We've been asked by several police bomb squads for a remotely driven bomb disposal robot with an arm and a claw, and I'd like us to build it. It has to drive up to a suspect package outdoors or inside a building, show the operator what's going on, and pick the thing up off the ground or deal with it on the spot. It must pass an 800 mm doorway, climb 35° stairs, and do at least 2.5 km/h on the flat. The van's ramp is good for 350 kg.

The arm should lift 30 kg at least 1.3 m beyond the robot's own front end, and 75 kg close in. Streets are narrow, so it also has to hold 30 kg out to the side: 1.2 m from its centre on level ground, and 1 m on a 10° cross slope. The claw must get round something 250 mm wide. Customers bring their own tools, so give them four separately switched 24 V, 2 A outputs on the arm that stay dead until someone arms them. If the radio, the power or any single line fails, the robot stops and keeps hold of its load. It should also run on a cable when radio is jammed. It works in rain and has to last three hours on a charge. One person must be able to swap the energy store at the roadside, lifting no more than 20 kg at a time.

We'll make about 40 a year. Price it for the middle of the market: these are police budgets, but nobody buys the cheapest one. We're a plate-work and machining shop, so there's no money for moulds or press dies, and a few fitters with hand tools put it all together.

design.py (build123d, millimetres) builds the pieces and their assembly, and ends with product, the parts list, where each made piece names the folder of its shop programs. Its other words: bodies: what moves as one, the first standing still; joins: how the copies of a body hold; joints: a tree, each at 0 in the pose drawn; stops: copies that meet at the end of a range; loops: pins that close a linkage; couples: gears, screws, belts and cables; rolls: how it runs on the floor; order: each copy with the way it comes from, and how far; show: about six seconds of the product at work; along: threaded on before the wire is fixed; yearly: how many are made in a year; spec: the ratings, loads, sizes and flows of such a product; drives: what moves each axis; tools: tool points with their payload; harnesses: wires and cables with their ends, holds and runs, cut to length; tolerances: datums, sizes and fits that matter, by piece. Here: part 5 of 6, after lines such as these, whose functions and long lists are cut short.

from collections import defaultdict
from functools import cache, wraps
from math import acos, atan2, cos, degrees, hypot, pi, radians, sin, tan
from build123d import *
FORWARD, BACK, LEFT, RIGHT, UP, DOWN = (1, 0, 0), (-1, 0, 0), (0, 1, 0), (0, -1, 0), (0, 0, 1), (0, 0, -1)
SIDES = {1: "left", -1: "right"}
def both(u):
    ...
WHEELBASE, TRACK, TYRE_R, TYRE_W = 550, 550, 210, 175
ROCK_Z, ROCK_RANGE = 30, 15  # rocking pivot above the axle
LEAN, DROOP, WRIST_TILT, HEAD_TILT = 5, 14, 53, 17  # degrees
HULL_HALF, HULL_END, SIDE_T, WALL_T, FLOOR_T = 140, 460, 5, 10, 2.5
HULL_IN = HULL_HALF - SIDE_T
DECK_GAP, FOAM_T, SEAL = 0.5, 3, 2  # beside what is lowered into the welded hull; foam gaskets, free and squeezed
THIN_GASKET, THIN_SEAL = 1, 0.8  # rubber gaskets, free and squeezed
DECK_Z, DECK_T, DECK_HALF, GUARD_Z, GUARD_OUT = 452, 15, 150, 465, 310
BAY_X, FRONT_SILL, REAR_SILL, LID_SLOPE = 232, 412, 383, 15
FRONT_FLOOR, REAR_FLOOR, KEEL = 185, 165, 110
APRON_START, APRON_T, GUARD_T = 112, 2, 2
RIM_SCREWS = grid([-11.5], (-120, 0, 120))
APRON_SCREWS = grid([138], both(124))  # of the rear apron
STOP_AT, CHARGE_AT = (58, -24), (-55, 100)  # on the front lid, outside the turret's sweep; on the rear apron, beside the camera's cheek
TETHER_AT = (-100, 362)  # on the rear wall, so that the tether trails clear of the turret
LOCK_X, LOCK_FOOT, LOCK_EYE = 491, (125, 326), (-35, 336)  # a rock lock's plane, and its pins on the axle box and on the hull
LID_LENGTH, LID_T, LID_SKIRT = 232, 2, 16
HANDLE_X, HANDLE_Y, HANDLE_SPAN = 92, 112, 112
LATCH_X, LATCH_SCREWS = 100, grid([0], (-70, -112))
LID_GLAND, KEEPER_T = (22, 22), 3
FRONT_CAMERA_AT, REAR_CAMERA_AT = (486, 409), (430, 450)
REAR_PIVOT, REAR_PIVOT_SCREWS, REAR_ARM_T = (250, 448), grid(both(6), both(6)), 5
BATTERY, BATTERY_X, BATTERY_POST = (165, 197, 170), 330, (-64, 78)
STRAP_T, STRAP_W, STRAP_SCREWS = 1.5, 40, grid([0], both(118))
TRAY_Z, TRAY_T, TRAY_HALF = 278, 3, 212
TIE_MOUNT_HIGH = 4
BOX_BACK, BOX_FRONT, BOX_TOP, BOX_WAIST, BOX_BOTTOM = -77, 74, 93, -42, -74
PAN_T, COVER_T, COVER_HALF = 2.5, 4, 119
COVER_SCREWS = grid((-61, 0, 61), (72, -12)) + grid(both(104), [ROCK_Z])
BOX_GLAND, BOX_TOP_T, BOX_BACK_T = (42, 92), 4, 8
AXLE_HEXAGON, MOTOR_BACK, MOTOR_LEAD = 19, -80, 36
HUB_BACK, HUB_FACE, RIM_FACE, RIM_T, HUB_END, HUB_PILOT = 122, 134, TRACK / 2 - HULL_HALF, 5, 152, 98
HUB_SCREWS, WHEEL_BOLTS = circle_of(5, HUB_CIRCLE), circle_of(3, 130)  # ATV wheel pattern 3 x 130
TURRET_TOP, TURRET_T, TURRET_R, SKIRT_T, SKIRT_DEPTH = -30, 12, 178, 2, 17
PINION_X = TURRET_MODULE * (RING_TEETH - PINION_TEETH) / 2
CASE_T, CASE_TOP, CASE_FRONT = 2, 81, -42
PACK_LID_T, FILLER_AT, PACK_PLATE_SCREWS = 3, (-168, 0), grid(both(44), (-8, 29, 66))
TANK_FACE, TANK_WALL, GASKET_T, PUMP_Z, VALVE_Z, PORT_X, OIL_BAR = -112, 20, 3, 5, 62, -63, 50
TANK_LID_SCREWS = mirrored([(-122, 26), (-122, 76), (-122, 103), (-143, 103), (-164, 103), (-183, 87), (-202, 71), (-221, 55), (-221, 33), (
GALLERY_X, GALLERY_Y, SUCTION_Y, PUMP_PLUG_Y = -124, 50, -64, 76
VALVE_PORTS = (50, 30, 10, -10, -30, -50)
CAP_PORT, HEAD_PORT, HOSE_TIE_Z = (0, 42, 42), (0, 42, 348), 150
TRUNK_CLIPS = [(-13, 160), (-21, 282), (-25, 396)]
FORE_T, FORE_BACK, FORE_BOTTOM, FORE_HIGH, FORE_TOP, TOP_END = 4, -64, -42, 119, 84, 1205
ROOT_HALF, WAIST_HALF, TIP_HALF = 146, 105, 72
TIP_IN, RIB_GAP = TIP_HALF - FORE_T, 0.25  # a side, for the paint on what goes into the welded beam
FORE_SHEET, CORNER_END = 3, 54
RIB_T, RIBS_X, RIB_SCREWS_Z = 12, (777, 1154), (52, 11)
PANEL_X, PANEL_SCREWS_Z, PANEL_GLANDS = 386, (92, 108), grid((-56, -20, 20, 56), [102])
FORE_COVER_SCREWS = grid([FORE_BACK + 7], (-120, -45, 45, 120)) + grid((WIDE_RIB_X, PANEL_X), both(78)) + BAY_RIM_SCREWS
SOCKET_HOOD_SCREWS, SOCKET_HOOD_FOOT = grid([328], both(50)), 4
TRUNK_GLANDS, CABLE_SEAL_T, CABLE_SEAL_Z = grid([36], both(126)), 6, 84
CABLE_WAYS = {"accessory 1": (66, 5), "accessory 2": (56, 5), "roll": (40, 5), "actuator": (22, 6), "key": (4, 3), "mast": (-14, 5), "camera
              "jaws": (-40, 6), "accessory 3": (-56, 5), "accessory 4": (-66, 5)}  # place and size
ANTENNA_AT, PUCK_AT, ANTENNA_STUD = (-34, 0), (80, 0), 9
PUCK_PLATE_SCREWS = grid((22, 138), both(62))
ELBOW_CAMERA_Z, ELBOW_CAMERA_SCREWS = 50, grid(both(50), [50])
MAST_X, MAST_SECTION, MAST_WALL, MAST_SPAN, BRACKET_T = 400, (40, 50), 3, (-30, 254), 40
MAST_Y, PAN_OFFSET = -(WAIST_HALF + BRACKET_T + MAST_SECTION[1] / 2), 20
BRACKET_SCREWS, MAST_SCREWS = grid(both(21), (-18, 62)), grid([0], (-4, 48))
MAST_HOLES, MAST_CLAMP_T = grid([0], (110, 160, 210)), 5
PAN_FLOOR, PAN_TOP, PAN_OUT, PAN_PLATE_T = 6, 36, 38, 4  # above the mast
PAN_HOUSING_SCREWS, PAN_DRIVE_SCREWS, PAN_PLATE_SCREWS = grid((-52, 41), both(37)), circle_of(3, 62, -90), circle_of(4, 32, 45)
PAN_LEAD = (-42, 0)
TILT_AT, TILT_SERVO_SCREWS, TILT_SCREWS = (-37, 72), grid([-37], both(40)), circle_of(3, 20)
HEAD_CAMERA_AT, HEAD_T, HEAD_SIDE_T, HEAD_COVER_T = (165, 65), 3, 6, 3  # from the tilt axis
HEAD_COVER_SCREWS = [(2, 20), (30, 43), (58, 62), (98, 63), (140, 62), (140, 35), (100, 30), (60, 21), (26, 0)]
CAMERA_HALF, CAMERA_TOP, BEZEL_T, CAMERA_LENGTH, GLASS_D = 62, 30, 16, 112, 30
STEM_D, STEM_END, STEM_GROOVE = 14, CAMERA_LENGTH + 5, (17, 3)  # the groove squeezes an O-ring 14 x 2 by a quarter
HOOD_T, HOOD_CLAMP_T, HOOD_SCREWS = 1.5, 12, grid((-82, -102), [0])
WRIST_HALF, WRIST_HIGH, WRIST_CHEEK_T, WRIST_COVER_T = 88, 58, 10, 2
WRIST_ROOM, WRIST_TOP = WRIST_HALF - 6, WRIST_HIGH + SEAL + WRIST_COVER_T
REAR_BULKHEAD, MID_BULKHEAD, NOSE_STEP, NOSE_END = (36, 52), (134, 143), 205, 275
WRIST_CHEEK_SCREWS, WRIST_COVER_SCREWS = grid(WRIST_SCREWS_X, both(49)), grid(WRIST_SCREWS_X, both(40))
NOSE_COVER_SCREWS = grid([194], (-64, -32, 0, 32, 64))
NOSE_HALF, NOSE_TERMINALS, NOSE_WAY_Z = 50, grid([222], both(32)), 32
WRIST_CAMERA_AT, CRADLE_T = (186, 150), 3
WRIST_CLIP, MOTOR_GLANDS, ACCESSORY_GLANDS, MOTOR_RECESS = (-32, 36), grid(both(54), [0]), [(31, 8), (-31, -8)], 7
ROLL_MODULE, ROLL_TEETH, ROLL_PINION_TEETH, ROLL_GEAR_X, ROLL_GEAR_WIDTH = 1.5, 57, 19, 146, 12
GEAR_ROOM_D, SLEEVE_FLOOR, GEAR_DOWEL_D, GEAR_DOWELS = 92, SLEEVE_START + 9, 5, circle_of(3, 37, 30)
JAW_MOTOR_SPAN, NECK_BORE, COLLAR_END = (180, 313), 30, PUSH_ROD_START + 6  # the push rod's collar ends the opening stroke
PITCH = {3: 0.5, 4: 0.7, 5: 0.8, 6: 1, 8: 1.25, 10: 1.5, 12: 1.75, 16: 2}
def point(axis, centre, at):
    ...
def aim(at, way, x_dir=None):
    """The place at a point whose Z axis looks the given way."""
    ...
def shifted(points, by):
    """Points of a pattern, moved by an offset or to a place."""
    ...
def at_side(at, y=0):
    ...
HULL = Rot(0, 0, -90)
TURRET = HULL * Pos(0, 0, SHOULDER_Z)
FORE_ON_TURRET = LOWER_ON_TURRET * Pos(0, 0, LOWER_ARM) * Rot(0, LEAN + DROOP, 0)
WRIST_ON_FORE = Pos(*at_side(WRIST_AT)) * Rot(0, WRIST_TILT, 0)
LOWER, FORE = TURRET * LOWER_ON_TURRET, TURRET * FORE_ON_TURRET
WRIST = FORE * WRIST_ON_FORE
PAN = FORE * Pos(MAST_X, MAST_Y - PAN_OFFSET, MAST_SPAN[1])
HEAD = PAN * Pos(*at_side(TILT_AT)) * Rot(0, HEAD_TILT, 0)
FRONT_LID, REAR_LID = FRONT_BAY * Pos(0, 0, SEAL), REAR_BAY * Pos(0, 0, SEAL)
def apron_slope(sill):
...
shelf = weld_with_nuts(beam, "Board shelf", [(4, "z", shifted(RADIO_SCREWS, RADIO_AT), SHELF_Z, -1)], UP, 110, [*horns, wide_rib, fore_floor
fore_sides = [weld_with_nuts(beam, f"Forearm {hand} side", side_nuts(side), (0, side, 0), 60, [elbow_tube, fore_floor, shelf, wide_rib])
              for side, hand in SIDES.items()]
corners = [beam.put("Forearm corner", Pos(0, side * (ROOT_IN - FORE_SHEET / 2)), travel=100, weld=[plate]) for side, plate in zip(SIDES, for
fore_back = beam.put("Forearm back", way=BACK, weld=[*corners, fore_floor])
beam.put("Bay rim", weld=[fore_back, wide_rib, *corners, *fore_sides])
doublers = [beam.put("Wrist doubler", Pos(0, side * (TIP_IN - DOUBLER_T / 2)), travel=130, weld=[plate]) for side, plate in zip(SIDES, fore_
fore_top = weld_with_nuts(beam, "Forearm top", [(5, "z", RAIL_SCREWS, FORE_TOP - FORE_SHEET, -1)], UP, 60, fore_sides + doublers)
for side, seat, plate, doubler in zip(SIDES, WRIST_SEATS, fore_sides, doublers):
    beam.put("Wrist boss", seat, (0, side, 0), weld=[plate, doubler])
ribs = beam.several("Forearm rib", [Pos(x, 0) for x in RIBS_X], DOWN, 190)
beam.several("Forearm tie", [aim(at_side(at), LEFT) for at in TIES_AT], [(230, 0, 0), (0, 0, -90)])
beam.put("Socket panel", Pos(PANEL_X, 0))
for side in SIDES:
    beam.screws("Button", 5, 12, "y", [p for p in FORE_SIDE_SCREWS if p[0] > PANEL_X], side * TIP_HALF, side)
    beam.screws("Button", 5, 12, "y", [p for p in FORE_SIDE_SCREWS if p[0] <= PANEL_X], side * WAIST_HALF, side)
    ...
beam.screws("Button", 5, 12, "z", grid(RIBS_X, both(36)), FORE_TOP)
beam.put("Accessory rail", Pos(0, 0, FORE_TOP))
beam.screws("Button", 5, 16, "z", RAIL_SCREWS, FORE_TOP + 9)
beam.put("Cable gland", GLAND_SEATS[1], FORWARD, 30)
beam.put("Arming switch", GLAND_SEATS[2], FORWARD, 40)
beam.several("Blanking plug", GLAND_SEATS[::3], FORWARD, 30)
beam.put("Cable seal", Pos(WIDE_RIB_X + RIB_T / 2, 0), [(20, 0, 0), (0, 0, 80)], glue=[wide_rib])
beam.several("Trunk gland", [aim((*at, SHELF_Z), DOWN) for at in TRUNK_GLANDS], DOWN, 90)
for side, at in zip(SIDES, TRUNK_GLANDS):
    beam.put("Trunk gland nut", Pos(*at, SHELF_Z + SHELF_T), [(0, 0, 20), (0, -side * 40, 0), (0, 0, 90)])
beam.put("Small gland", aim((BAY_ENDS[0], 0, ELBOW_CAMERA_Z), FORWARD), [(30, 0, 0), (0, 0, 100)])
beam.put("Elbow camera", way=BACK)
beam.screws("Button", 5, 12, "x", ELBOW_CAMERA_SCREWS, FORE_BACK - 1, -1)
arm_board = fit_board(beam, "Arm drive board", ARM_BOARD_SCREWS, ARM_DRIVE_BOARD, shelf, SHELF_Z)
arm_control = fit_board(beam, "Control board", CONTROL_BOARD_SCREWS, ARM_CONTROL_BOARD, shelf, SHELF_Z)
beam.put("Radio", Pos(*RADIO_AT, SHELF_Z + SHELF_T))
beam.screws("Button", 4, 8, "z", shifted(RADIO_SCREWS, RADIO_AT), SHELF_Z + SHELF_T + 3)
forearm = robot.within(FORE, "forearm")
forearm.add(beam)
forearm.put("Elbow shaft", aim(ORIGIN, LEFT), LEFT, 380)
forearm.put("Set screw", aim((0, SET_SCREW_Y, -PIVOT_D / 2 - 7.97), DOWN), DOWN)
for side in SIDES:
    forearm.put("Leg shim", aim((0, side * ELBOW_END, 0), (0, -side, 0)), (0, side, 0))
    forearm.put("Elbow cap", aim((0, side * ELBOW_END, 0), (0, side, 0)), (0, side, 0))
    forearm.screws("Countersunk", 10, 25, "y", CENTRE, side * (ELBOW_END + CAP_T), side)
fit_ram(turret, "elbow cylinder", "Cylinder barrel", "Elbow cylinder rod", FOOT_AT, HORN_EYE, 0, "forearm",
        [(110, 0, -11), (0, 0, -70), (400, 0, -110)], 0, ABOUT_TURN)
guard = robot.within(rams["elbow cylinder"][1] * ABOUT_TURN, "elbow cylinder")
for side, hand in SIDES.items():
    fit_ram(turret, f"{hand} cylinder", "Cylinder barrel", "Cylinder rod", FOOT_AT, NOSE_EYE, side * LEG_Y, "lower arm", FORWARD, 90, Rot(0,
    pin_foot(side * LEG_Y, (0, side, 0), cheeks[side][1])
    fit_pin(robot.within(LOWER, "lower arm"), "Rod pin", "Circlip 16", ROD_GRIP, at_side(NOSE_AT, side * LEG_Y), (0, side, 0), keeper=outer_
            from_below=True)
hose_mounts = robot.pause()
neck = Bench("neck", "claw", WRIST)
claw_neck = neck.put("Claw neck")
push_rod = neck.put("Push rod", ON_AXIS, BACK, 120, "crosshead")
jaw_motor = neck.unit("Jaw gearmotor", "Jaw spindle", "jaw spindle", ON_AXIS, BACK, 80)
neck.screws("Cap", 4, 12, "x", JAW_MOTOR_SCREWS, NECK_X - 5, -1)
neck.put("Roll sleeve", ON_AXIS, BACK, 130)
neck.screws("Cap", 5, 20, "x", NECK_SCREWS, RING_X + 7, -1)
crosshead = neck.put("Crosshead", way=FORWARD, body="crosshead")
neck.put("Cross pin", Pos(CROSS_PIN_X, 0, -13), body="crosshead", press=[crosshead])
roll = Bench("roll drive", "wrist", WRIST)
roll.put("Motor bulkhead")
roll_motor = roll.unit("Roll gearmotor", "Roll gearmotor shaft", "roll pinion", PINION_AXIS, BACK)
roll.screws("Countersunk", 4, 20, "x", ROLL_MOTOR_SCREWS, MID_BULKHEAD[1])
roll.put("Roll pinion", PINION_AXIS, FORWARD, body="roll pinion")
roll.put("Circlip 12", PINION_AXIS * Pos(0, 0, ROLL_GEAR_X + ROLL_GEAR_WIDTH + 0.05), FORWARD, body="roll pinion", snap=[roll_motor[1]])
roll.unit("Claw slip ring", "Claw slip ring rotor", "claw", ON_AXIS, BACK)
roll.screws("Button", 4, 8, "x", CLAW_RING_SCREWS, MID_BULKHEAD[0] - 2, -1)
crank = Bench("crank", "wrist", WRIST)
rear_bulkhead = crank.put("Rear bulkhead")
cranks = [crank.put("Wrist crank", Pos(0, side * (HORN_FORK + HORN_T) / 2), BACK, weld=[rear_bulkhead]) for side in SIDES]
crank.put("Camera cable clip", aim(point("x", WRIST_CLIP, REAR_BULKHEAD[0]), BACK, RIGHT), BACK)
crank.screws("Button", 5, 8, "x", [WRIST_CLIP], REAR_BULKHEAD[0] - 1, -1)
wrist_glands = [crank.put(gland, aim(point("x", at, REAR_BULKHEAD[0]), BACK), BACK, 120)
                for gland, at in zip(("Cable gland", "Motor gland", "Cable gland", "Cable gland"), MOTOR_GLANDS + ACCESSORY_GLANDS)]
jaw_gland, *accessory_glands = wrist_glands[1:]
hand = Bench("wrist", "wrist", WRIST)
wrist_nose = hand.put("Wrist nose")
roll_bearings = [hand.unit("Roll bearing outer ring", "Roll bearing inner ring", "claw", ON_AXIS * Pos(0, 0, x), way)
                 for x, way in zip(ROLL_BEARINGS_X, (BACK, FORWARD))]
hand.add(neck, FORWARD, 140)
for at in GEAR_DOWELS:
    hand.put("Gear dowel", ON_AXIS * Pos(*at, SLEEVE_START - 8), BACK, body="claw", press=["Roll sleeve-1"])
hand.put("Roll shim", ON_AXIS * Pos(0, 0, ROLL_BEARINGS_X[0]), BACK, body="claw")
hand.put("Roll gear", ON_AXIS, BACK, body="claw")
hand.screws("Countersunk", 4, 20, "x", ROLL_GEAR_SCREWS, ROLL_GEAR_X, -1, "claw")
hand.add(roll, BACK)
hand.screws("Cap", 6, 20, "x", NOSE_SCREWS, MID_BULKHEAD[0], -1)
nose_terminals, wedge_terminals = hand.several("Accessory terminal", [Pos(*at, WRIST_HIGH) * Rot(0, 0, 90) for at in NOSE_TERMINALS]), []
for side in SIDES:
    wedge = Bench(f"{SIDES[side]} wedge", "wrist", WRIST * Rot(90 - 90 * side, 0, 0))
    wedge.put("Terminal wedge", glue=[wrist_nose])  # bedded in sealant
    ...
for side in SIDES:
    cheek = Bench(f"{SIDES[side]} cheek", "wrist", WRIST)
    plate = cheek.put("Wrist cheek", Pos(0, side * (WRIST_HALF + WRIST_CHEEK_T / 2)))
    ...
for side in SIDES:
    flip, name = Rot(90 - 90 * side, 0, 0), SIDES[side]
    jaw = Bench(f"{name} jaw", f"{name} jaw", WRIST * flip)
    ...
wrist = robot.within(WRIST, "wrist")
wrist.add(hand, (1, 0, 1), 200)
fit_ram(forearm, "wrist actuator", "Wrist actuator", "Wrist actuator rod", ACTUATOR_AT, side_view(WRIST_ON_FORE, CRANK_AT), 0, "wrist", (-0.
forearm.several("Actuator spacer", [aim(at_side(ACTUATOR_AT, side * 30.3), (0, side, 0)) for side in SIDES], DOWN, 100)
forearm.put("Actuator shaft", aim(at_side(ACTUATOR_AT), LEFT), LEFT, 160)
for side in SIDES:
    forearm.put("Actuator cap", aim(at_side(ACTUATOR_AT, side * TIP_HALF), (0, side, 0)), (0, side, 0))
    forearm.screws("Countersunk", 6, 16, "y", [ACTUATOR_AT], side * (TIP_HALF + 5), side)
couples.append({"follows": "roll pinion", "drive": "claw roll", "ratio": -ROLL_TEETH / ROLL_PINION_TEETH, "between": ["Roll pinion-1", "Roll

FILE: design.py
couples.append({"follows": "jaw spindle", "drive": "jaws", "ratio": -360 / PITCH[12], "between": ["Jaw spindle-1", "Push rod-1"]})
drive("wrist", rams["wrist actuator"][0], 250, 350, 8)  # 6 kN on a lever of 42 at both ends and 78 between; 30 kg in the claw asks 225 N m at most
drive("claw roll", roll_motor, 37, 55, 44)
drive("jaws", jaw_motor, 6500, 7500, 3.5)  # 585 N at each toothed tip; its "brake" is the self-locking spindle

# Wrist covers and camera
for side in SIDES:
    face = wrist.within(WRIST * Rot(90 - 90 * side, 0, 0))
    face.put("Wrist gasket", travel=30)
    face.several("Gasket spacer", [Pos(*at, WRIST_HIGH) for at in WRIST_COVER_SCREWS + NOSE_COVER_SCREWS], UP, 30)
    face.put("Wrist cover", Pos(0, 0, WRIST_TOP - WRIST_COVER_T / 2), UP, 30)
    face.screws("Button", 4, 12, "z", NOSE_COVER_SCREWS, WRIST_TOP)
wrist.screws("Button", 5, 12, "z", WRIST_COVER_SCREWS, -WRIST_TOP, -1)
wrist.put("Camera cradle")
wrist.screws("Button", 5, 16, "z", WRIST_COVER_SCREWS, WRIST_TOP + CRADLE_T)
UPSIDE_DOWN = Rot(180, 0, 0)
wrist_camera = camera_unit("wrist camera", "wrist", WRIST * Pos(*at_side(WRIST_CAMERA_AT)) * UPSIDE_DOWN)
wrist.add(wrist_camera)
screw_camera(robot, wrist_camera)

# Mast and camera head
mast = Bench("mast", "forearm", PAN)
mast_tube = mast.put("Mast", Pos(0, PAN_OFFSET, -MAST_SPAN[1]))
mast_cap = mast.put("Mast cap", weld=[mast_tube])
for x in both(14):
    mast.put("Mast gusset", Pos(x, 0), RIGHT, weld=[mast_tube, mast_cap])
pan_drive = mast.unit("Pan drive", "Pan drive output", "pan")
mast.screws("Cap", 4, 12, "z", PAN_DRIVE_SCREWS, 0, -1)
mast.put("Pan housing")
mast.screws("Cap", 4, 12, "z", PAN_HOUSING_SCREWS, 0, -1)
yoke = Bench("tilt drive", "pan", PAN)
yoke.put("Pan plate")
tilt_servo = yoke.unit("Tilt servo", "Tilt servo shaft", "head", Pos(*at_side(TILT_AT)), shift=Rot(0, HEAD_TILT, 0))
yoke.screws("Countersunk", 4, 12, "z", TILT_SERVO_SCREWS, PAN_OUT, -1)
mast.add(yoke)
mast.screws("Countersunk", 4, 12, "z", PAN_PLATE_SCREWS, PAN_OUT + PAN_PLATE_T, body="pan")
head = mast.within(HEAD, "head")
for side, name in SIDES.items():
    head.put(f"Head {name} side", Pos(0, side * (CAMERA_HALF + HEAD_SIDE_T / 2)), (0, side, 0))
    head.screws("Countersunk", 4, 12, "y", TILT_SCREWS, side * (CAMERA_HALF + HEAD_SIDE_T), side)
head_camera = camera_unit("head camera", "head", HEAD * Pos(*at_side(HEAD_CAMERA_AT)) * UPSIDE_DOWN)
head.add(head_camera)
screw_camera(head, head_camera, HEAD_SIDE_T, "Countersunk", 16)
for side in SIDES:
    head.put("Head cover", Pos(0, side * (CAMERA_HALF + HEAD_SIDE_T + HEAD_COVER_T / 2)), (0, side, 0))
    head.screws("Button", 4, 8, "y", HEAD_COVER_SCREWS, side * (CAMERA_HALF + HEAD_SIDE_T + HEAD_COVER_T), side)
hood = head.within(HEAD * Pos(*at_side(HEAD_CAMERA_AT)))
hood.put("Camera hood")
hood.put("Hood clamp", Pos(0, 0, CAMERA_TOP + HOOD_T))
hood.screws("Button", 4, 20, "z", HOOD_SCREWS, CAMERA_TOP + HOOD_T + HOOD_CLAMP_T)
forearm.add(mast, RIGHT)
MAST_INSIDE = -WAIST_HALF - BRACKET_T - MAST_WALL
forearm.put("Mast clamp plate", Pos(MAST_X, MAST_INSIDE), DOWN, 170)
forearm.screws("Cap", 6, 20, "y", shifted(MAST_SCREWS, (MAST_X, 0)), MAST_INSIDE - MAST_CLAMP_T, -1)
joint("camera pan", "hinge", "forearm", "pan", PAN, (0, 0, PAN_TOP - 8), UP, [-180, 180])
joint("camera tilt", "hinge", "pan", "head", HEAD, ORIGIN, LEFT, [-85 - HEAD_TILT, 35 - HEAD_TILT])
drive("camera pan", pan_drive, 3, 6, 60)  # the "brake" of both is their worm
drive("camera tilt", tilt_servo, 4, 10, 60)

# Covers, once the cables lie
forearm.put("Forearm gasket")
forearm.several("Gasket spacer", [Pos(*at, FORE_HIGH) for at in FORE_COVER_SCREWS])
cover = Bench("forearm cover", "forearm", FORE)
cover_sheet = cover.put("Forearm cover")
cover.clinch(cover_sheet, 4, "z", PUCK_PLATE_SCREWS + SOCKET_HOOD_SCREWS, COVER_UNDER, -1)
cover.put("Socket hood", Pos(0, 0, COVER_TOP))
cover.screws("Button", 4, 12, "z", SOCKET_HOOD_SCREWS, COVER_TOP + SOCKET_HOOD_FOOT)
cover.put("Ground plane", Pos(0, 0, COVER_TOP), glue=[cover_sheet])  # bedded in sealant; thread lock seals every screw that reaches into the bay
cover.screws("Button", 4, 8, "z", PUCK_PLATE_SCREWS, COVER_TOP + 2)
cover.put("Puck antenna", Pos(*PUCK_AT, COVER_TOP + 2))
cover.put("Whip antenna", Pos(*ANTENNA_AT, COVER_TOP))
cover.several("Stud nut", [aim((*at, COVER_UNDER), DOWN) for at in (PUCK_AT, ANTENNA_AT)], DOWN, 20)
forearm.add(cover, UP, 60)
forearm.screws("Button", 5, 12, "z", FORE_COVER_SCREWS, COVER_TOP)
turret.put("Tank gasket")
tank_lid = Bench("tank lid", "turret", TURRET)
tank_lid.put("Pack lid")
tank_lid.put("Filler breather", Pos(*FILLER_AT, CASE_TOP + PACK_LID_T))
tank_lid.put("Stud nut", aim((*FILLER_AT, CASE_TOP), DOWN), DOWN, 20)
turret.add(tank_lid, UP, 60)
turret.screws("Button", 4, 12, "z", TANK_LID_SCREWS, CASE_TOP + PACK_LID_T)

# Aprons and sockets
STOP_SEAT = HULL * FRONT_LID * Pos(*STOP_AT, LID_T)
CHARGE_SEAT = ENDS["rear"] * apron_slope(REAR_SILL).location * Pos(*CHARGE_AT, SEAL + APRON_T)
TETHER_SEAT = ENDS["rear"] * aim(point("x", TETHER_AT, HULL_END), FORWARD)
robot.within(TETHER_SEAT).put("Tether socket")
for (end, frame), sill in zip(ENDS.items(), SILLS):
    hatch, sheet, slope = robot.within(frame), Bench(f"{end} apron", "hull", frame), apron_slope(sill)
    slide = [(0, 0, 5), (150, 0, 0)] if end == "rear" else FORWARD
    hatch.put(f"{end.title()} apron gasket", way=slide, travel=150)
    hatch.several("Gasket spacer", [slope.location * Pos(*at) for at in RIM_SCREWS], slope.z_dir, 20)
    sheet.put(f"{end.title()} apron")
    if end == "rear":
        hatch.several("Gasket spacer", [Pos(*at, DECK_Z) for at in APRON_SCREWS], UP, 10)
        sheet.within(CHARGE_SEAT).put("Charge socket")
        sheet.within(CHARGE_SEAT).put("Panel nut", aim((0, 0, -APRON_T), DOWN), DOWN, 35)
    hatch.add(sheet, slide, 150)
    if end == "rear":
        hatch.screws("Button", 5, 12, "z", APRON_SCREWS, DECK_Z + SEAL + APRON_T)
    hatch.screws("Button", 5, 12, slope, RIM_SCREWS, SEAL + APRON_T)

# Batteries, lids with the driving cameras, and axle covers
drive_cameras, lid_glands, battery_frames = {}, {}, {}
for (end, frame), floor_z in zip(ENDS.items(), (FRONT_FLOOR, REAR_FLOOR)):
    bay = robot.within(frame * Pos(BATTERY_X, 0, floor_z + FLOOR_T + STRAP_T))
    battery_frames[end] = bay.frame
    bay.put("Battery bed", travel=260)
    bay.put("Battery", travel=260)
    strap = Bench(f"{end} strap", "hull", bay.frame)
    strap.put("Battery pad", Pos(0, 0, BATTERY[2]), DOWN, 180, glue=[strap.put("Battery strap")])
    bay.add(strap, UP, 240)
    bay.screws("Button", 5, 12, "z", STRAP_SCREWS, STRAP_T, travel=260)
    posts = [Pos(BATTERY_POST[0], y, BATTERY[2] + 4) for y in both(BATTERY_POST[1])]
    if end == "rear":
        bay.put("Battery isolator", posts[1])
        posts[1] *= Pos(0, 0, 3)
    bay.several("Post nut", posts)
for (end, frame), lid_at, camera_at in zip(ENDS.items(), (FRONT_LID, REAR_LID), (FRONT_CAMERA_AT, REAR_CAMERA_AT)):
    lid = Bench(f"{end} lid", "hull", HULL * lid_at)
    lid_sheet = lid.put("Front battery lid" if end == "front" else "Battery lid")
    arm_t = REAR_ARM_T * (end == "rear")
    for side in SIDES:
        lid.within(frame).put(f"{end.title()} camera cheek", Pos(0, side * (CAMERA_HALF + arm_t + HEAD_T / 2)), weld=[lid_sheet])
        lid.put("Latch keeper", Pos(LATCH_X, side * (HULL_HALF - 6), LID_T), weld=[lid_sheet])
    for side in SIDES if arm_t else ():
        lid.within(frame).put("Rear camera arm", Pos(0, side * (CAMERA_HALF + arm_t / 2)))
        lid.within(frame).screws("Button", 4, 8, "y", shifted(REAR_PIVOT_SCREWS, REAR_PIVOT), side * (CAMERA_HALF + arm_t + HEAD_T), side)
    lid.put("Lid gasket", way=DOWN, glue=[lid_sheet])
    lid_glands[end] = lid.put("Small gland", Pos(*LID_GLAND, LID_T))
    lid.put("Small gland nut", aim((*LID_GLAND, 0), DOWN), DOWN, 20)
    if end == "front":
        lid.within(STOP_SEAT).put("Stop button")
        lid.put("Panel nut", aim((*STOP_AT, 0), DOWN), DOWN, 35)
    drive_cameras[end] = camera_unit(f"{end} camera", "hull", frame * Pos(*at_side(camera_at)))
    lid.within(frame).add(drive_cameras[end])
    screw_camera(lid, drive_cameras[end], arm_t or HEAD_T)
    lid.several("Handle", [Pos(HANDLE_X, y, LID_T) for y in both(HANDLE_Y)])
    lid.screws("Button", 5, 12, "z", HANDLE_SCREWS, 0, -1)
    for y in both(CAMERA_HALF) if end == "front" else ():
        lid.put("Lid bumper", Pos(LID_LENGTH - 11, y, LID_T), FORWARD, glue=[lid_sheet])
    robot.within(frame).add(lid, (0.3, 0, 1))
    for side in SIDES:
        latch = robot.within(lid.frame * Pos(LATCH_X, side * HULL_HALF) * Rot(0, 0, 90 - 90 * side))
        latch.put("Latch", way=[(0, 0, 4), (0, 25, 0)])
        latch.screws("Button", 4, 8, "y", LATCH_SCREWS, 2)
    nose = robot.within(frame * Pos(WHEELBASE, 0, TYRE_R), f"{end} axle")
    nose.put("Axle gasket", way=FORWARD)
    nose.put("Axle cover", way=FORWARD)
    nose.screws("Button", 5, 12, "x", COVER_SCREWS, BOX_FRONT + THIN_SEAL + COVER_T)

# Hubs and wheels
for name, module in modules.items():
    wheel = robot.within(module.frame, f"{name} wheel")
    wheel.put("Wheel hub")
    wheel.screws("Cap", 6, 20, "z", HUB_SCREWS, HUB_END - 8)
    tread_down = Rot(0, 0, degrees(atan2(*heading(module.frame.inverse(), DOWN)[1::-1])))
    wheels.append([wheel.body, wheel.unit("Rim", "Tyre", wheel.body, Pos(0, 0, RIM_FACE), travel=130, shift=tread_down)[1]])
    wheel.screws("Cap", 10, 20, "z", WHEEL_BOLTS, RIM_FACE + RIM_T)

# ---------------------------------------------------------------- Wiring and hoses
# Rails; each fuse is smaller than the wire behind it bears. The knob on the rear battery parts the two batteries before a fuse is changed.
#   24 V, 125 A on 35 mm2 (good for 160 A): two batteries in series, main fuse, contactor, fuse block.   24 V, 10 A on AWG16: charging.
#   24 V, 60 A on 16 mm2 (100 A), twice: the two drive boards of the hull.   24 V, 20 A on AWG12: slip ring, pump.
#   24 V, 15 A on AWG14 and 2.5 mm2: slip ring, power trunk up the left leg, arm drive board.
#   24 V, 7.5 A on 0.75 mm2 or more, ahead of the contactor and through one pole of the stop button: both control boards, valves, cameras and radio.
#   RUN, 5 A on AWG20, through the button's other pole and the watchdog relay of the hull's control board: the contactor's coil, and on both hull boards
#   the brakes, the rock locks and the bridges' enables. The relay drops on the operator's stop, on loss of the link, on low voltage, when a drive node
#   falls silent and when the controller hangs. So brakes and locks are set even while the motors feed back, and a remote stop leaves the cameras on.
#   3.3 V, 1 A: a converter on each board. Each brake, lock, camera and accessory output has a fuse of its own on its board, and so has each motor:
#   a wheel 25 A on AWG12 silicone (38 A); turret, wrist and jaws 7.5 A on AWG18 or 0.75 mm2; claw roll 4 A on 0.5 mm2.
# Drives and inputs
#   Hull drive boards: right end wheel, turret (front board), one middle wheel, left end wheel, their brakes, and the axle's rock lock.
#   A wheel gets 17 A without end and 30 A, its plug's rating, for ten seconds.
#   Arm drive board: claw roll, wrist actuator and jaws, with their brakes and position sensors; four accessory outputs, each in a screened twisted pair
#   and shorted by its own relay until the arming key is turned and the operator switches it. Each of the wrist's two has a terminal on top and one at the side.
#   Pump, valves, camera pan and camera tilt have their own drivers on the CAN bus; that of the valves reads each cylinder's stroke and pressure.
#   Hull control board: inclinometer, both driving cameras and the tether.   Arm control board: elbow, wrist and head cameras and the radio.
FREE_LENGTHS = {
    "Battery plus": [88], "Fuse link": [245], "Main feed": [245], "Series link": [285, 300], "Battery minus": [280, 96], "Front drive supply": [190],
    "Front drive return": [51], "Rear drive supply": [215, 115], "Rear drive return": [107], "Stop": [130, 110, 120, 150, 150, 240, 130, 285, 125, 125],
    "Stop lead": [200], "Coil return": [260], "Charge plus": [245, 125], "Charge minus": [355], "Pump supply": [210, 170], "Arm supply": [190, 170],
    "Rear bus": [95], "Front bus": [310], "Hull trunk": [175], "Tether": [270, 195], "Turret motor": [95], "Middle left wheel": [145, 100, 150],
    "Middle right wheel": [190, 180, 210], "Front left wheel": [210, 460, 220], "Front right wheel": [210, 480, 230], "Front lock": [180, 510, 85],
    "Rear left wheel": [155, 460, 160], "Rear right wheel": [155, 460, 175], "Rear lock": [315, 510, 85], "Front camera": [440],
    "Front camera lead": [315, 172], "Rear camera": [270], "Rear camera lead": [300, 112], "Pump": [155], "Valves": [150], "Elbow cylinder cap hose": [310],
    "Elbow cylinder transducer": [275], "Elbow cylinder head hose": [365, 205], "Left cylinder cap hose": [300], "Left cylinder transducer": [275],
    "Left cylinder head hose": [350, 205], "Right cylinder cap hose": [300], "Right cylinder transducer": [275], "Right cylinder head hose": [350, 205],
    "Trunk": [275, 125, 115, 325, 290], "Power trunk": [280, 130, 120, 325, 235], "Arm bus": [75], "Radio": [105], "Arming key": [155, 85],
    "Whip antenna": [135], "Puck antenna": [135], "Wrist actuator": [65, 175, 335, 105], "Jaw motor": [90], "Mast": [185, 110, 205, 200], "Elbow camera": [175],
    "Accessory 1": [120, 125, 130], "Accessory 4": [140, 125, 130], "Accessory 2": [135, 165, 345, 165, 145, 245, 40, 220],
    "Accessory 3": [140, 165, 345, 165, 145, 245, 40, 220], "Accessory 2 link": [90], "Accessory 3 link": [90], "Claw roll": [65, 165, 340, 162, 145, 270],
    "Jaws and wrist camera": [67, 165, 340, 162, 145, 262, 105, 180, 165, 275, 150], "Tilt servo": [65], "Head camera": [165],
}
harnesses = {}


def plug(board, number):
    return {"board": board, "ref": f"J{number}", "keyed": "numbered sleeve"}


def wire_end(on, by, frame, at, out, row=None, **more):
    return {"on": on, "by": by, "at": spot(frame, at), "out": heading(frame, out), **({"row": heading(frame, row)} if row else {}), **more}


def clip(piece, number, at, along):
    frame = places[piece][number - 1]
    return {"by": f"{piece}-{number}", "at": spot(frame, at), "along": heading(frame, along)}


def through(gland):
    piece, number = gland.split("-")
    return clip(piece, int(number), (0, 0, 6), UP)


def tie(bench, host, at, face, along=FORWARD, d=7, way=None, travel=12):
    """A tie on a mount that is bonded to a face of the host."""
    seat = aim(at, face, along)
    mount = bench.put("Tie mount", seat, way or face, travel, glue=[host])
    return {"tie": mount, "at": spot(bench.frame * seat, (0, 0, TIE_MOUNT_HIGH + d / 2)), "along": heading(bench.frame, along)}


def lay(name, after, frame, way, cores, cover=None, cable=None):
    """Adds wires or a cable to a harness, from end to end by way of holds and of points in the frame. A core is net, first pin, second pin, size and colour, amps."""
    entry = harnesses.setdefault(name, {"name": name, "after": after, "ends": {}, "holds": {}, "runs": [], "wires": [], "cables": []})

    def key(node):
        kind = "hold" if "along" in node and node.get("by") != "strip" else "end"
        known = entry[f"{kind}s"]
        if node not in known.values():
            known[f"{kind} {len(known) + 1}"] = node
        return next(k for k, other in known.items() if other == node)

    first = last = key(way[0])
    points = []
    for item in way[1:]:
        if isinstance(item, tuple):
            points.append(spot(frame, item))
            continue
        if not any((run["via"][0], run["via"][-1]) == (last, key(item)) for run in entry["runs"]):
            length = FREE_LENGTHS[name][len(entry["runs"])]
            entry["runs"].append({"via": [last, length, *points, key(item)], **({"cover": cover} if cover else {})})
        last, points = key(item), []
    if cable:
        listed_cores = {"cores": [[net, str(a), str(b), *rest] for net, a, b, *rest in cores]} if cores else {}
        entry["cables"].append({"kind": cable[0], "d": cable[1], "from": first, "to": last, **listed_cores})
    else:
        entry["wires"] += [[net, f"{first}.{a}", f"{last}.{b}", *rest] for net, a, b, *rest in cores]


def single(net, wire, amps):
    return [(net, 1, 1, wire, amps)]


def pair(size, amps, first=(1, 2), second=(1, 2), plus="+24V"):
    return [(plus, first[0], second[0], f"{size} red", amps), ("GND", first[1], second[1], f"{size} black", amps)]


def signals(*cores, size="AWG24 flex"):
    colours = {"CANH": "yellow", "CANL": "green", "GND": "black"}
    return [(net, a, b, f"{size} {colours.get(net.removeprefix('LINK_'), 'white')}".strip(), 0.1) for net, a, b in cores]


def motor_cores(channel, size, amps, braked=True, thin="AWG24 flex"):
    """Motor, brake and position sensor."""
    return [(f"M{channel}A", 4, 1, f"{size} red", amps), (f"M{channel}B", 6, 2, f"{size} blue", amps), *[(f"BRAKE{channel}", 5, 3, f"{thin} brown", 0.4)] * braked,
            ("GND", 1, 4, f"{thin} black", 0.4), ("+3V3", 2, 5, f"{thin} orange", 0.02), (f"POS{channel}", 3, 6, f"{thin} white", 0.01)]


def camera_cores(number):
    return [("CAMERA_24V", 1, 1, "brown", 0.35), ("GND", 2, 2, "blue", 0.35), (f"VIDEO{number}", 3, 3, "black", 0.02)]


def video_cores(net, first, second):
    """A 75 ohm core and its screen, by their pins at both ends."""
    return [(net, first[0], second[0], "white", 0.02), ("GND", first[1], second[1], "black", 0.02)]


def camera_socket(camera):
    return wire_end(camera.block, "M8 3", camera.frame, (-STEM_END, 0, 0), BACK, LEFT)


CAMERA_CABLE, MAST_CABLE = ("3x0.14 screened robot cable with a 75 ohm core", 4), ("5x0.25 cable with a twisted pair and a screened 75 ohm core", 5)
TRUNK_CABLE, POWER_CABLE = ("2x1 + 6x0.25 robot cable with a twisted pair and two screened 75 ohm cores", 8), ("2x2.5 robot cable", 8)
COAX, VIDEO_COAX, HOSE = ("coax RG316", 2.5), ("coax RG179", 2.5), ("hydraulic hose DN3", 6.5)
SENSOR_CABLE, LOCK_CABLE = ("4x0.14 robot cable", 3.4), ("2x0.34 robot cable", 4)
ROLL_CABLE, JAW_CABLE, ACCESSORY_CABLE = ("2x0.5 + 4x0.25 robot cable", 5), ("2x0.75 + 3x0.25 robot cable", 6), ("2x0.34 screened twisted pair robot cable", 5)
BUS = signals(("CANH", 1, 1), ("CANL", 2, 2), ("GND", 3, 3))
LINK = pair("AWG24 flex", 0.5, plus="LINK_24V") + signals(("LINK_CANH", 3, 3), ("LINK_CANL", 4, 4))
LINK_VIDEO, TRUNK_BUS = video_cores("LINK_VIDEO", (5, 6), (5, 6)), [("CANH", 2, 2), ("CANL", 6, 6)]


# Hull
def lay_in_hull(name, way, cores, cover=None, cable=None, frame=HULL):
    lay(name, "@electronics", frame, way, cores, cover, cable)


def post(end, side, out=BACK):
    battery = f"Battery-{list(ENDS).index(end) + 1}"
    return wire_end(battery, "ring M6", battery_frames[end], (BATTERY_POST[0], side * BATTERY_POST[1], BATTERY[2] + 4), out, UP, after=battery)


def stud(unit, at, out, z=STUD_Z, d=8):
    return wire_end(f"{unit}-1", f"ring M{d}", places[unit][0], (*at, z), out, UP)


def tab(unit, at):
    return wire_end(f"{unit}-1", "spade 6.3", places[unit][0], at, UP, LEFT, pitch=10)


def bus_tab(number):
    return tab("Negative bus", (*BUS_TABS[number], BUS_TOP))


def fuse_stud(unit, at, d, out=BACK):
    """A terminal on the fuse shelf; its lug's way is given in the hull's frame."""
    return stud(unit, at, out, FUSE_TOP, d) | {"out": heading(HULL, out), "after": "@fuses"}


def plug_pair(name, by, mount, frame):
    """The halves of an inline pair that is tied to a mount: the first ends of the named harness and of its lead on the lid."""
    return [{"on": mount["tie"], "by": by, "at": mount["at"], "out": heading(frame, out), "row": heading(frame, UP), "mates": f"{other}.end 1"}
            for out, other in ((BACK, f"{name} lead"), (FORWARD, name))]


def side_tie(x, side, z, end="front", d=7):
    return tie(hull_mounts.within(ENDS[end]), hull_sides[(side > 0) != (end == "front")], (x, side * HULL_IN, z), (0, -side, 0), d=d,
               way=[(0, -side * 8, 0), (0, 0, 200)])


def stator_lead(x, y):
    return wire_end("Turret slip ring-1", "lead", HULL, (x, y, DECK_Z - 56), DOWN)


def mains(net, colour):
    return single(net, f"35 mm2 silicone {colour}", 108)


def feeder(net, colour):
    return single(net, f"16 mm2 silicone {colour}", 56)


lay_in_hull("Battery plus", [post("front", -1, (-0.3, 1, 0)), (246, -34, 378), fuse_stud("Main fuse", FUSE_STUDS[0], 8, (1, 0.8, 0))], mains("BATTERY", "red"))
lay_in_hull("Fuse link", [fuse_stud("Main fuse", FUSE_STUDS[1], 8), (110, -104, 378), (30, -110, 322), stud("Contactor", CONTACTOR_STUDS[1], FORWARD)], mains("FUSED", "red"))
lay_in_hull("Main feed", [stud("Contactor", CONTACTOR_STUDS[0], FORWARD), (64, -62, 345), (140, -20, 384), fuse_stud("Fuse block", BLOCK_INLET, 8, (-1, -0.5, 0))],
            mains("+24V", "red"))
lay_in_hull("Series link", [post("front", 1, (-1, 1, 0)), (212, 121, 382), (150, 122, 384), side_tie(0, 1, 368, d=10), (-170, 108, 366),
                            stud("Battery isolator", ISOLATOR_STUD, (-1, -1, 0), 6) | {"after": "Battery isolator-1"}], mains("MIDDLE", "blue"))
lay_in_hull("Battery minus", [post("rear", 1, (-1, -1, 0)), (-231, -20, 336), (-229, 50, 326), (-195, 112, 330), side_tie(-130, 1, 330, d=10),
                              stud("Negative bus", BUS_INLET, (-1, 0.6, 0), BUS_TOP)], mains("GND", "black"))
FEEDERS = {"Front": ([(112, 100, 368), (112, 110, 320), (145, 112, 298)], (-1, 0.8, 0), FORWARD, [], (-1, 0.3, 0)),
           "Rear": ([(110, 74, 376), (40, 74, 312), tie(tray, tray_sheet, (-20, 74, TRAY_Z), UP, d=8)], (1, -0.3, 0), BACK, [(-140, 110, 298)], (1, 0.8, 0))}
for (end, (down, plus, out, across, minus)), board, outlet, back in zip(FEEDERS.items(), (front_board, rear_board), BLOCK_OUTLETS, BUS_RETURNS):
    lugs = [plug(board, number) | {"by": "ring M5", "out": heading(HULL, way)} for number, way in ((5, plus), (7, minus))]
    lay_in_hull(f"{end} drive supply", [fuse_stud("Fuse block", outlet, 5), *down, lugs[0]], feeder("+24V", "red"))
    lay_in_hull(f"{end} drive return", [stud("Negative bus", back, out, BUS_TOP, 5), *across, lugs[1]], feeder("GND", "black"))

# Each lid's leads end in a loop and a plug beside the battery, so that the lid is lifted, unplugged and set aside.
stop_plug, button_plug = plug_pair("Stop", "Deutsch 4", side_tie(280, -1, 374, d=16), HULL)
stop_ties = [side_tie(x, -1, z, d=5) for x, z in ((130, 392), (-10, 366))]
stop_trunk, watchdog = [stop_plug, (200, -124, 384), stop_ties[0]], plug(hull_control, 9)
for tap_at, core in zip(FUSE_TAPS, (("STOP_IN", 1, 1, "AWG20 flex red", 4.2), ("CONTROL_IN", 3, 1, "AWG16 silicone red", 6))):
    lay_in_hull("Stop", [*stop_trunk, (102, tap_at[0] / 2 - 100, 402), fuse_stud("Main fuse", tap_at, 4)], [core], "ties")
lay_in_hull("Stop", [*stop_trunk, stop_ties[1], (-48, -100, 362), (-43, -56, 345), watchdog], [("STOP_OK", 2, 1, "AWG20 flex yellow", 4.2)], "ties")
lay_in_hull("Stop", [*stop_trunk, stop_ties[1], (-60, -90, 372), (-56, 0, 364), plug(hull_control, 1)], [("+24V", 4, 2, "AWG16 silicone red", 6)])
lay_in_hull("Stop", [plug(hull_control, 1), (-34, 48, 340), (-20, 84, 338), bus_tab(0)], single("GND", "AWG16 silicone black", 6))
lay_in_hull("Stop", [watchdog, (-10, -52, 322), (70, -78, 312), (165, -74, 322), plug(front_board, 8)], [("RUN", 3, 1, "AWG20 flex orange", 2.1)])
lay_in_hull("Stop", [watchdog, (-85, -60, 332), plug(rear_board, 8)], [("RUN", 2, 1, "AWG20 flex orange", 2.1)])
lay_in_hull("Stop", [plug(rear_board, 8), (-116, -66, 372), tab("Contactor", (-28, 8, 56))], [("RUN", 2, 1, "AWG20 flex orange", 0.3)])
lay_in_hull("Stop lead", [button_plug, (330, -117, 358), (312, -110, 338), (290, -105, 356), (287, -80, 380), wire_end("Stop button-1", "lead", STOP_SEAT, (0, -10, -16), RIGHT)],
            [(net, pin, pin, f"AWG18 flex {colour}", amps) for pin, (net, colour, amps) in
             enumerate((("STOP_IN", "red", 4.2), ("STOP_OK", "yellow", 4.2), ("CONTROL_IN", "brown", 6), ("+24V", "orange", 6)), 1)], "braid")
lay_in_hull("Coil return", [tab("Contactor", (2, 14, 56)), (-35, -55, 366), (12, 0, 340), (26, 60, 342), bus_tab(4)], single("GND", "AWG20 flex black", 0.3))
charge_tie, charge_pins = side_tie(-70, -1, 392, d=3), [wire_end("Charge socket-1", "solder", CHARGE_SEAT, (0, y, -18), DOWN) for y in both(4)]
lay_in_hull("Charge plus", [fuse_stud("Main fuse", FUSE_TAPS[2], 4), (85, -72, 396), (10, -114, 394), charge_tie, (-135, -112, 388), charge_pins[0]],
            single("CHARGE", "AWG16 silicone red", 8))
lay_in_hull("Charge minus", [bus_tab(1), (-14, 88, 375), (-60, 30, 405), (-130, -70, 392), charge_pins[1]], single("GND", "AWG16 silicone black", 8))
for k, (name, at, size, amps) in enumerate((("Pump supply", (-8, 12), "AWG12", 18), ("Arm supply", (10, 6), "AWG14", 14))):
    lay_in_hull(name, [stator_lead(*at), (at[0] + 14, 42 - 10 * k, 366), (75, 58 - 12 * k, 378), fuse_stud("Fuse block", BLOCK_WAYS[1 - k], 4)],
                single("+24V", f"{size} silicone red", amps))
    lay_in_hull(name, [stator_lead(*at), (at[0], 34, 354), (at[0] + 10, 84, 338), bus_tab(2 + k)], [("GND", 2, 1, f"{size} silicone black", amps)])
lay_in_hull("Rear bus", [plug(hull_control, 3), (-118, 0, 330), plug(rear_board, 6)], BUS, "twisted")
lay_in_hull("Front bus", [plug(hull_control, 4), (-22, 14, 326), (15, 24, 326), (60, 42, 314), (136, 36, 322), (200, 26, 322), plug(front_board, 6)],
            BUS, "twisted")
hull_trunk = [plug(hull_control, 2), (-90, -36, 342), (-35, -18, 352), stator_lead(-8, -10)]
lay_in_hull("Hull trunk", hull_trunk, pair("AWG18 silicone", 5, (1, 5), (1, 5)) + signals(*TRUNK_BUS), "twisted")
for net, pins in (("VIDEO_OUT", (3, 7)), ("VIDEO_IN", (4, 8))):
    lay_in_hull("Hull trunk", hull_trunk, video_cores(net, pins, pins), cable=VIDEO_COAX)
tether = [plug(hull_control, 8), (-125, 62, 350), (-200, 116, 352), side_tie(-300, 1, 356, d=5), wire_end("Tether socket-1", "lead", TETHER_SEAT, (0, 0, -18), DOWN)]
lay_in_hull("Tether", tether, LINK, "twisted")
lay_in_hull("Tether", tether, LINK_VIDEO, cable=VIDEO_COAX)
lay_in_hull("Turret motor", [plug(front_board, 2), (126, -10, 334), wire_end(turret_motor[0], "lead", HULL, (PINION_X + 32, 0, 345), FORWARD)],
            motor_cores(2, "AWG18 silicone", 5), "braid")


def lay_to_wheel(name, board, channel, near, hold, far):
    """Motor and brake wires, which run together from the hold on."""
    lead = wire_end(modules[name].motor[0], "lead", modules[name].frame, (MOTOR_LEAD, 0, MOTOR_BACK), DOWN, LEFT)
    motor = [(f"M{channel}A", 1, 1, "AWG12 silicone red", 17), (f"M{channel}B", 2, 2, "AWG12 silicone blue", 17)]
    for number, cores in ((channel, motor), (10 + channel, pair("AWG22 flex", 0.4, second=(3, 4), plus=f"BRAKE{channel}"))):
        lay_in_hull(f"{name.capitalize()} wheel", [plug(board, number), *near, hold, *far, lead], cores, "braid")


lay_to_wheel("middle left", front_board, 3, [(116, 36, 340), (95, 50, 305)], tie(hull_mounts, tray_sheet, (50, 52, TRAY_Z), UP, d=9, travel=200), [(10, 34, 280)])
lay_to_wheel("middle right", rear_board, 3, [(-218, 8, 334), (-230, -8, 290), (-205, -22, 262)], tie(tray, tray_sheet, (-150, -24, TRAY_Z - TRAY_T), DOWN, d=9),
             [(-40, -20, 254)])
for number, ((end, ahead), board) in enumerate(zip((("front", 1), ("rear", -1)), (front_board, rear_board)), 1):
    def through_trunnion(side, y, up):
        return [(ahead * x, side * out, TYRE_R + ROCK_Z + high) for x, out, high in ((392, 120, 20 + 2 * up), (428, 85, 5 + 2 * up), (428, 34, up), (456, y, up), (552, y, up))]

    for side, channel in zip(SIDES, (4, 1)):
        near = [(150, side * 76, 344), (205, side * 118, 326)] if end == "front" else [(-214, side * 80, 340), (-238, side * 118, 312)]
        lay_to_wheel(f"{end} {SIDES[side]}", board, channel, near, side_tie(ahead * 280, side, 300, d=9),
                     [*through_trunnion(side, 5, -2), (ahead * 578, side * 14, TYRE_R + 24)])
    near = [(212, 62, 335), (238, 118, 328)] if end == "front" else [(-140, 10, 345), (-190, -95, 335)]
    lay_in_hull(f"{end.title()} lock", [plug(board, 9) | {"fitted_in_place": True}, *near, side_tie(ahead * 300, ahead, 320, d=4), *through_trunnion(ahead, 0, 7),
                                       (ahead * 588, ahead * 30, 254), (ahead * 594, ahead * 66, 255), through(f"Small gland-{number}"),
                                       (ahead * 580, ahead * 92, 334),
                                       wire_end(f"Rock lock-{number}", "lead", rams[f"{end} lock"][1], (0, -54, LOCK_FOOT[0] - BOX_GLAND[1]), RIGHT)],
                [("LOCK", 1, 1, "brown", 0.5), ("GND", 2, 2, "blue", 0.5)], cable=LOCK_CABLE)
for end, number, way, drop in (("front", 2, [(170, 10, 350), (110, -46, 346), (20, -46, 336), (-28, -26, 336)], 0), ("rear", 1, [(170, 20, 358), (120, -10, 346)], 22)):
    name, frame = f"{end.title()} camera", ENDS[end]
    hull_half, lid_half = plug_pair(name, "M8 3", side_tie(300, 1, 352, end, 11), frame)
    lay_in_hull(name, [hull_half, (228, 84, 352), *way, plug(hull_control, 4 + number)], camera_cores(number), cable=CAMERA_CABLE, frame=frame)
    lay_in_hull(f"{name} lead", [lid_half | {"fitted_in_place": True}, (366, 121, 326), (338, 112, 294), (306, 107, 322), (298, 98, 370 - drop), (284, 58, 372 - drop),
                                 through(lid_glands[end]), *([(286, 28, 452), (316, 12, 418)] if end == "front" else [(254, 14, 436)]), camera_socket(drive_cameras[end])],
                camera_cores(number), cable=CAMERA_CABLE, frame=frame)


# Turret
def rotor_lead(x, y):
    return wire_end("Turret slip ring rotor-1", "lead", TURRET, (x, y, TURRET_TOP + 2), UP)


CAN_PAIR = signals(("CANH", 3, 3), ("CANL", 4, 4))
lay("Pump", "@power pack", TURRET, [rotor_lead(9, 9), (22, 18, 8), (58, 48, 12), wire_end("Pump unit-1", "M23 6", TURRET, (TANK_FACE + 65, PUMP_PLUG_Y, PUMP_Z), FORWARD, LEFT)],
    pair("AWG12 silicone", 18) + CAN_PAIR, "braid")
lay("Valves", "@power pack", TURRET, [rotor_lead(-9, -9), (-10, -20, 20), (-6, -60, 42), wire_end("Valve bank-1", "M12 4", TURRET, (TANK_FACE + 38, -84, VALVE_Z), FORWARD, LEFT)],
    pair("0.75 mm2 silicone", 2) + CAN_PAIR, "braid")

for name, ports in (("elbow cylinder", VALVE_PORTS[2:4]), ("left cylinder", VALVE_PORTS[1::-1]), ("right cylinder", VALVE_PORTS[4:])):
    (barrel, _), frame = rams[name]
    back = -1 if name == "right cylinder" else 1
    cap, head = [wire_end("Valve bank-1", "fitting", TURRET, (PORT_X, y, VALVE_Z), FORWARD) for y in ports]
    y = (TURRET.inverse() * frame * Pos(*HEAD_PORT)).position.Y
    hose_tie = tie(hose_mounts.within(frame, name), barrel, (0, 28, HOSE_TIE_Z), LEFT, UP)
    lay(f"{name.capitalize()} cap hose", hose_tie["tie"], TURRET, [cap, (-30, ports[0], 58), (70, (ports[0] + 2 * y) / 3, 32),
                                                                   wire_end(barrel, "fitting", frame, (6 * back, *CAP_PORT[1:]), (back, 0, 0))], [],
        "sleeve", HOSE)
    lay(f"{name.capitalize()} transducer", hose_tie["tie"], TURRET,
        [wire_end("Valve bank-1", "M5 4", TURRET, (TANK_FACE + 35, sum(ports) / 4, VALVE_Z + 10), FORWARD, LEFT), (-20, sum(ports) / 2, 76),
         (90, (sum(ports) / 2 + y) / 2 - 14 * (y > 0) + 14 * (y < -99), 92), wire_end(barrel, "lead", frame, (28 * back, 30, 80), (back, 0.7, 0))],
        [("+5V", 1, 1, "brown", 0.02), ("GND", 2, 2, "blue", 0.02), ("STROKE", 3, 3, "black", 0.01), ("LOAD", 4, 4, "white", 0.01)], cable=SENSOR_CABLE)
    lay(f"{name.capitalize()} head hose", hose_tie["tie"], TURRET, [head, (-30, ports[1], 62), (100, (ports[1] + 3 * y) / 4, 72), hose_tie,
                                                                    wire_end(barrel, "fitting", frame, HEAD_PORT, DOWN)], [], "sleeve", HOSE)


# Arm
def lay_in_arm(name, way, cores, cover=None, cable=None, after="Keeper dowel-7"):
    lay(name, after, FORE, way, cores, cover, cable)


def in_wrist(*at):
    return tuple((WRIST_ON_FORE * Pos(*at)).position)


def in_forearm(*at):
    return tuple((FORE_ON_TURRET * Pos(*at)).position)


def up_the_leg(side):
    """A trunk cable's way from beside the slip ring into the forearm's bay."""
    k = list(SIDES).index(side)
    clips = [clip("Trunk clip", k * len(TRUNK_CLIPS) + n + 1, (CLIP_REACH, 0, 5.5), LEFT) for n in range(len(TRUNK_CLIPS))]
    return [(4, side * 105, 32), (-6, side * 140, 90), *clips, through(f"Trunk gland-{k + 1}")]


def seal(way):
    return clip("Cable seal", 1, (CABLE_SEAL_T / 2, CABLE_WAYS[way][0], CABLE_SEAL_Z), FORWARD)


def bay_plug(board, number):
    """Its housing goes on when the wires have been threaded into the bay."""
    return plug(board, number) | {"fitted_in_place": True}


lay("Trunk", "Keeper dowel-7", TURRET, [rotor_lead(8, -6), (8, -35, 14), *up_the_leg(-1), in_forearm(48, -105, 88), bay_plug(arm_control, 2)],
    [("+24V", 1, 1, "red 1 mm2", 3), ("GND", 5, 5, "blue 1 mm2", 3), *signals(*TRUNK_BUS, size=""), *video_cores("VIDEO_IN", (3, 7), (4, 8)),
     *video_cores("VIDEO_OUT", (4, 8), (3, 7))], cable=TRUNK_CABLE)
lay("Power trunk", "Keeper dowel-7", TURRET, [rotor_lead(-8, 6), (-8, 35, 18), *up_the_leg(1), in_forearm(70, 112, 88), in_forearm(145, 66, 96), bay_plug(arm_board, 5)],
    [("+24V", 1, 2, "red", 14), ("GND", 2, 1, "blue", 14)], cable=POWER_CABLE)
lay_in_arm("Arm bus", [plug(arm_control, 4), (162, -2, 66), plug(arm_board, 6)], BUS, "twisted")
lay_in_arm("Elbow camera", [bay_plug(arm_control, 5), (55, 14, 78), (10, 4, 58), wire_end("Elbow camera-1", "lead", FORE, (FORE_BACK + 2, 0, ELBOW_CAMERA_Z), FORWARD)],
           camera_cores(1), cable=CAMERA_CABLE)
radio_lead = [plug(arm_control, 8), (52, 50, 78), wire_end("Radio-1", "lead", places["Radio"][0], (10, 32, 18), UP)]
lay_in_arm("Radio", radio_lead, LINK, "twisted")
lay_in_arm("Radio", radio_lead, LINK_VIDEO, cable=VIDEO_COAX)
lay_in_arm("Arming key", [bay_plug(arm_board, 7), (215, -30, 80), seal("key"), wire_end("Arming switch-1", "lead", places["Arming switch"][0], (0, 0, -24), DOWN)],
           [("KEY_24V", 1, 1, "AWG24 flex red", 0.02), ("KEY", 2, 2, "AWG24 flex orange", 0.02)], "twisted")
for antenna, socket_at, by_way in (("Whip antenna", (-14, 36, 18), (-26, 36, 80)), ("Puck antenna", (0, -40, 18), (44, -20, 88))):
    lay_in_arm(antenna, [wire_end("Radio-1", "SMA", places["Radio"][0], socket_at, UP), by_way,
                         wire_end(f"{antenna}-1", "lead", places[antenna][0], (0, 0, -ANTENNA_STUD), DOWN)],
                [], cable=COAX)
lay_in_arm("Wrist actuator", [bay_plug(arm_board, 2), seal("actuator"), (PANEL_X, 12, 70),
                              tie(beam, fore_top, (456, 0, FORE_TOP - FORE_SHEET), DOWN),
                              tie(beam, ribs[0], (RIBS_X[0], 0, 60), DOWN),
                              wire_end("Wrist actuator-1", "lead", rams["wrist actuator"][1], (-25, 0, 17), DOWN, LEFT)],
           motor_cores(2, "AWG18 silicone", 5), "braid")


def terminal_back(terminal):
    return wire_end(terminal, "solder", places["Accessory terminal"][int(terminal.split("-")[1]) - 1], (0, 0, -10), DOWN)


def accessory_cores(number, screen_pin):
    return [(f"AUX{number}", 1, 1, "red", 2), ("GND", 2, 2, "black", 2), ("GND", 3, screen_pin, "grey", 0)]


def along_forearm(side, y, z):
    """The ties of one loom, from under the socket panel to where its bend toward the wrist begins."""
    inward = (0, -side, 0)
    return [(PANEL_X, side * y, 70), tie(beam, fore_top, (450, side * y, FORE_TOP - FORE_SHEET), DOWN), tie(beam, ribs[0], (RIBS_X[0], side * 50, z), inward),
            *[tie(beam, fore_sides[side < 0], (x, side * TIP_IN, z), inward) for x in (930, 1070)]]


looms = {side: along_forearm(side, 30, 36) for side in SIDES}
for k, (side, near, far) in enumerate(((1, 1, 2), (-1, 4, 3))):
    lay_in_arm(f"Accessory {near}", [bay_plug(arm_board, 8 + near), (235, side * 70, 92), seal(f"accessory {near}"), (PANEL_X, side * 70, 70),
                                     tie(beam, fore_top, (410, side * 70, FORE_TOP - FORE_SHEET), DOWN, d=5, way=[(0, 0, -24), (0, -side * 40, 0)]),
                                     (468, side * 42, 46), terminal_back(f"Accessory terminal-{k + 1}")], accessory_cores(near, 2), cable=ACCESSORY_CABLE)
    name, wires = f"Accessory {far}", pair("0.34 mm2 flex", 2, plus=f"AUX{far}")
    stripped = {"by": "strip", "at": spot(WRIST, (70, side * 31, side * 8)), "along": heading(WRIST, FORWARD), "body": "wrist"}
    at_the_side = terminal_back(wedge_terminals[k]) | {"after": f"Terminal nut-{k + 3}"}
    lay_in_arm(name, [bay_plug(arm_board, 8 + far), (225, side * 62, 92), seal(f"accessory {far}"), *along_forearm(side, 54, 12),
                      through(accessory_glands[k]), stripped], accessory_cores(far, 3), cable=ACCESSORY_CABLE)
    lay_in_arm(name, [stripped, *[in_wrist(x, side * y, side * z) for x, y, z in ((92, 40, 26), (120, 72, 26), (205, 72, 26), (220, 58, 12))], at_the_side], wires, "twisted")
    lay_in_arm(f"{name} link", [at_the_side, in_wrist(236, side * 56, 20), in_wrist(222, side * 42, NOSE_WAY_Z), terminal_back(nose_terminals[k])], wires, "twisted",
               after=wrist_nose)
lay_in_arm("Claw roll", [bay_plug(arm_board, 1), seal("roll"), *looms[1], in_wrist(-10, MOTOR_GLANDS[0][0], 0),
                         wire_end(roll_motor[0], "lead", WRIST, (MID_BULKHEAD[0] - 87, *MOTOR_GLANDS[0]), BACK, UP)],
           motor_cores(1, "0.5 mm2", 2.5, thin="0.25 mm2"), cable=ROLL_CABLE)
lay_in_arm("Jaws and wrist camera", [bay_plug(arm_board, 4), seal("jaws"), *looms[-1], through(jaw_gland), in_wrist(76, -34, 16),
                                     wire_end("Claw slip ring-1", "solder", WRIST, (MID_BULKHEAD[0] - 30, -4, 4), (-1, -1, 0.3))],
           motor_cores(4, "0.75 mm2", 6, False, "0.25 mm2"), cable=JAW_CABLE)
lay_in_arm("Jaws and wrist camera", [bay_plug(arm_control, 6), (175, -22, 84), seal("camera"), *looms[-1], in_wrist(8, -42, 6),
                                     clip("Camera cable clip", 1, (CLIP_REACH, 0, 3.5), LEFT), in_wrist(14, -32, 105), in_wrist(16, -8, 142),
                                     camera_socket(wrist_camera) | {"after": "@wrist camera"}], camera_cores(2), cable=CAMERA_CABLE)
lay("Jaw motor", "Roll gear-1", WRIST, [wire_end("Claw slip ring rotor-1", "solder", WRIST, (ROLL_GEAR_X + 8, 0, 0), FORWARD), (SLEEVE_FLOOR + 1, 3, -2),
                                        (SLEEVE_FLOOR + 5, 15, 2), (SLEEVE_FLOOR + 5, 4, 16), (SLEEVE_FLOOR + 5, -13, 8),
                                        wire_end(jaw_motor[0], "lead", WRIST, (JAW_MOTOR_SPAN[0], -12, -8), (-1, 0, 1))],
    [(net, pin, pin, *rest) for net, _, pin, *rest in motor_cores(4, "AWG18 silicone", 6, braked=False)])

# Mast and camera head
lay_in_arm("Mast", [bay_plug(arm_control, 7), (175, -28, 90), seal("mast"), through("Cable gland-1"),
                    (452, -50, 106), (452, -112, 130),
                     tie(mast.within(FORE), mast_tube, (MAST_X, -WAIST_HALF - BRACKET_T, 135), LEFT, d=5), (350, -128, 152), (328, -140, 192), (350, -180, 218),
                     wire_end(pan_drive[0], "lead", PAN, (*PAN_LEAD, -4), DOWN)],
            [("HEAD_24V", 1, 1, "red", 1), ("GND", 2, 2, "black", 1), *signals(("CANH", 3, 3), ("CANL", 4, 4), ("VIDEO3", 5, 5), size="")],
           cable=MAST_CABLE, after="@mast")
SERVO, HEAD_SUPPLY = places["Tilt servo"][0], pair("AWG24 flex", 0.7, plus="HEAD_24V")
lay("Tilt servo", "@mast", PAN, [wire_end(pan_drive[1], "lead", PAN, (0, 0, PAN_OUT + PAN_PLATE_T), UP), (4, 14, 72),
                                 wire_end(tilt_servo[0], "solder", SERVO, (20, 30, 2), FORWARD)],
        HEAD_SUPPLY + CAN_PAIR + signals(("VIDEO3", 5, 5)), "sleeve")
lay("Head camera", "@mast", SERVO, [wire_end(tilt_servo[0], "lead", SERVO, (-20, 40, 0), BACK), (-50, 32, 28), (-18, 12, 60), camera_socket(head_camera)],
        HEAD_SUPPLY + signals(("VIDEO3", 3, 3)), "sleeve")

if __name__ == "__main__":
    assembly = Compound(children=[
        *[at * make_hull_floor() for at in places["Hull floor"]],  # Hull floor
        *[at * make_hull_side() for at in places["Hull side"]],  # Hull side
        *[at * make_hull_front_wall() for at in places["Hull front wall"]],  # Hull front wall
        *[at * make_lock_fork() for at in places["Lock fork"]],  # Lock fork
        *[at * make_apron_rim() for at in places["Apron rim"]],  # Apron rim
        *[at * make_hull_rear_wall() for at in places["Hull rear wall"]],  # Hull rear wall
        *[at * make_lid_rim() for at in places["Lid rim"]],  # Lid rim
        *[at * make_deck_ledge() for at in places["Deck ledge"]],  # Deck ledge
        *[at * make_mudguard() for at in places["Mudguard"]],  # Mudguard
        *[at * make_drive_pod() for at in places["Drive pod"]],  # Drive pod
        *[at * make_bearing_spacer() for at in places["Bearing spacer"]],  # Bearing spacer
        *[at * make_inner_spacer() for at in places["Inner spacer"]],  # Inner spacer
        *[at * make_stub_axle() for at in places["Stub axle"]],  # Stub axle
        *[at * make_trunnion() for at in places["Trunnion"]],  # Trunnion
        *[at * make_axle_back_plate() for at in places["Axle back plate"]],  # Axle back plate
        *[at * make_pivot_boss() for at in places["Pivot boss"]],  # Pivot boss
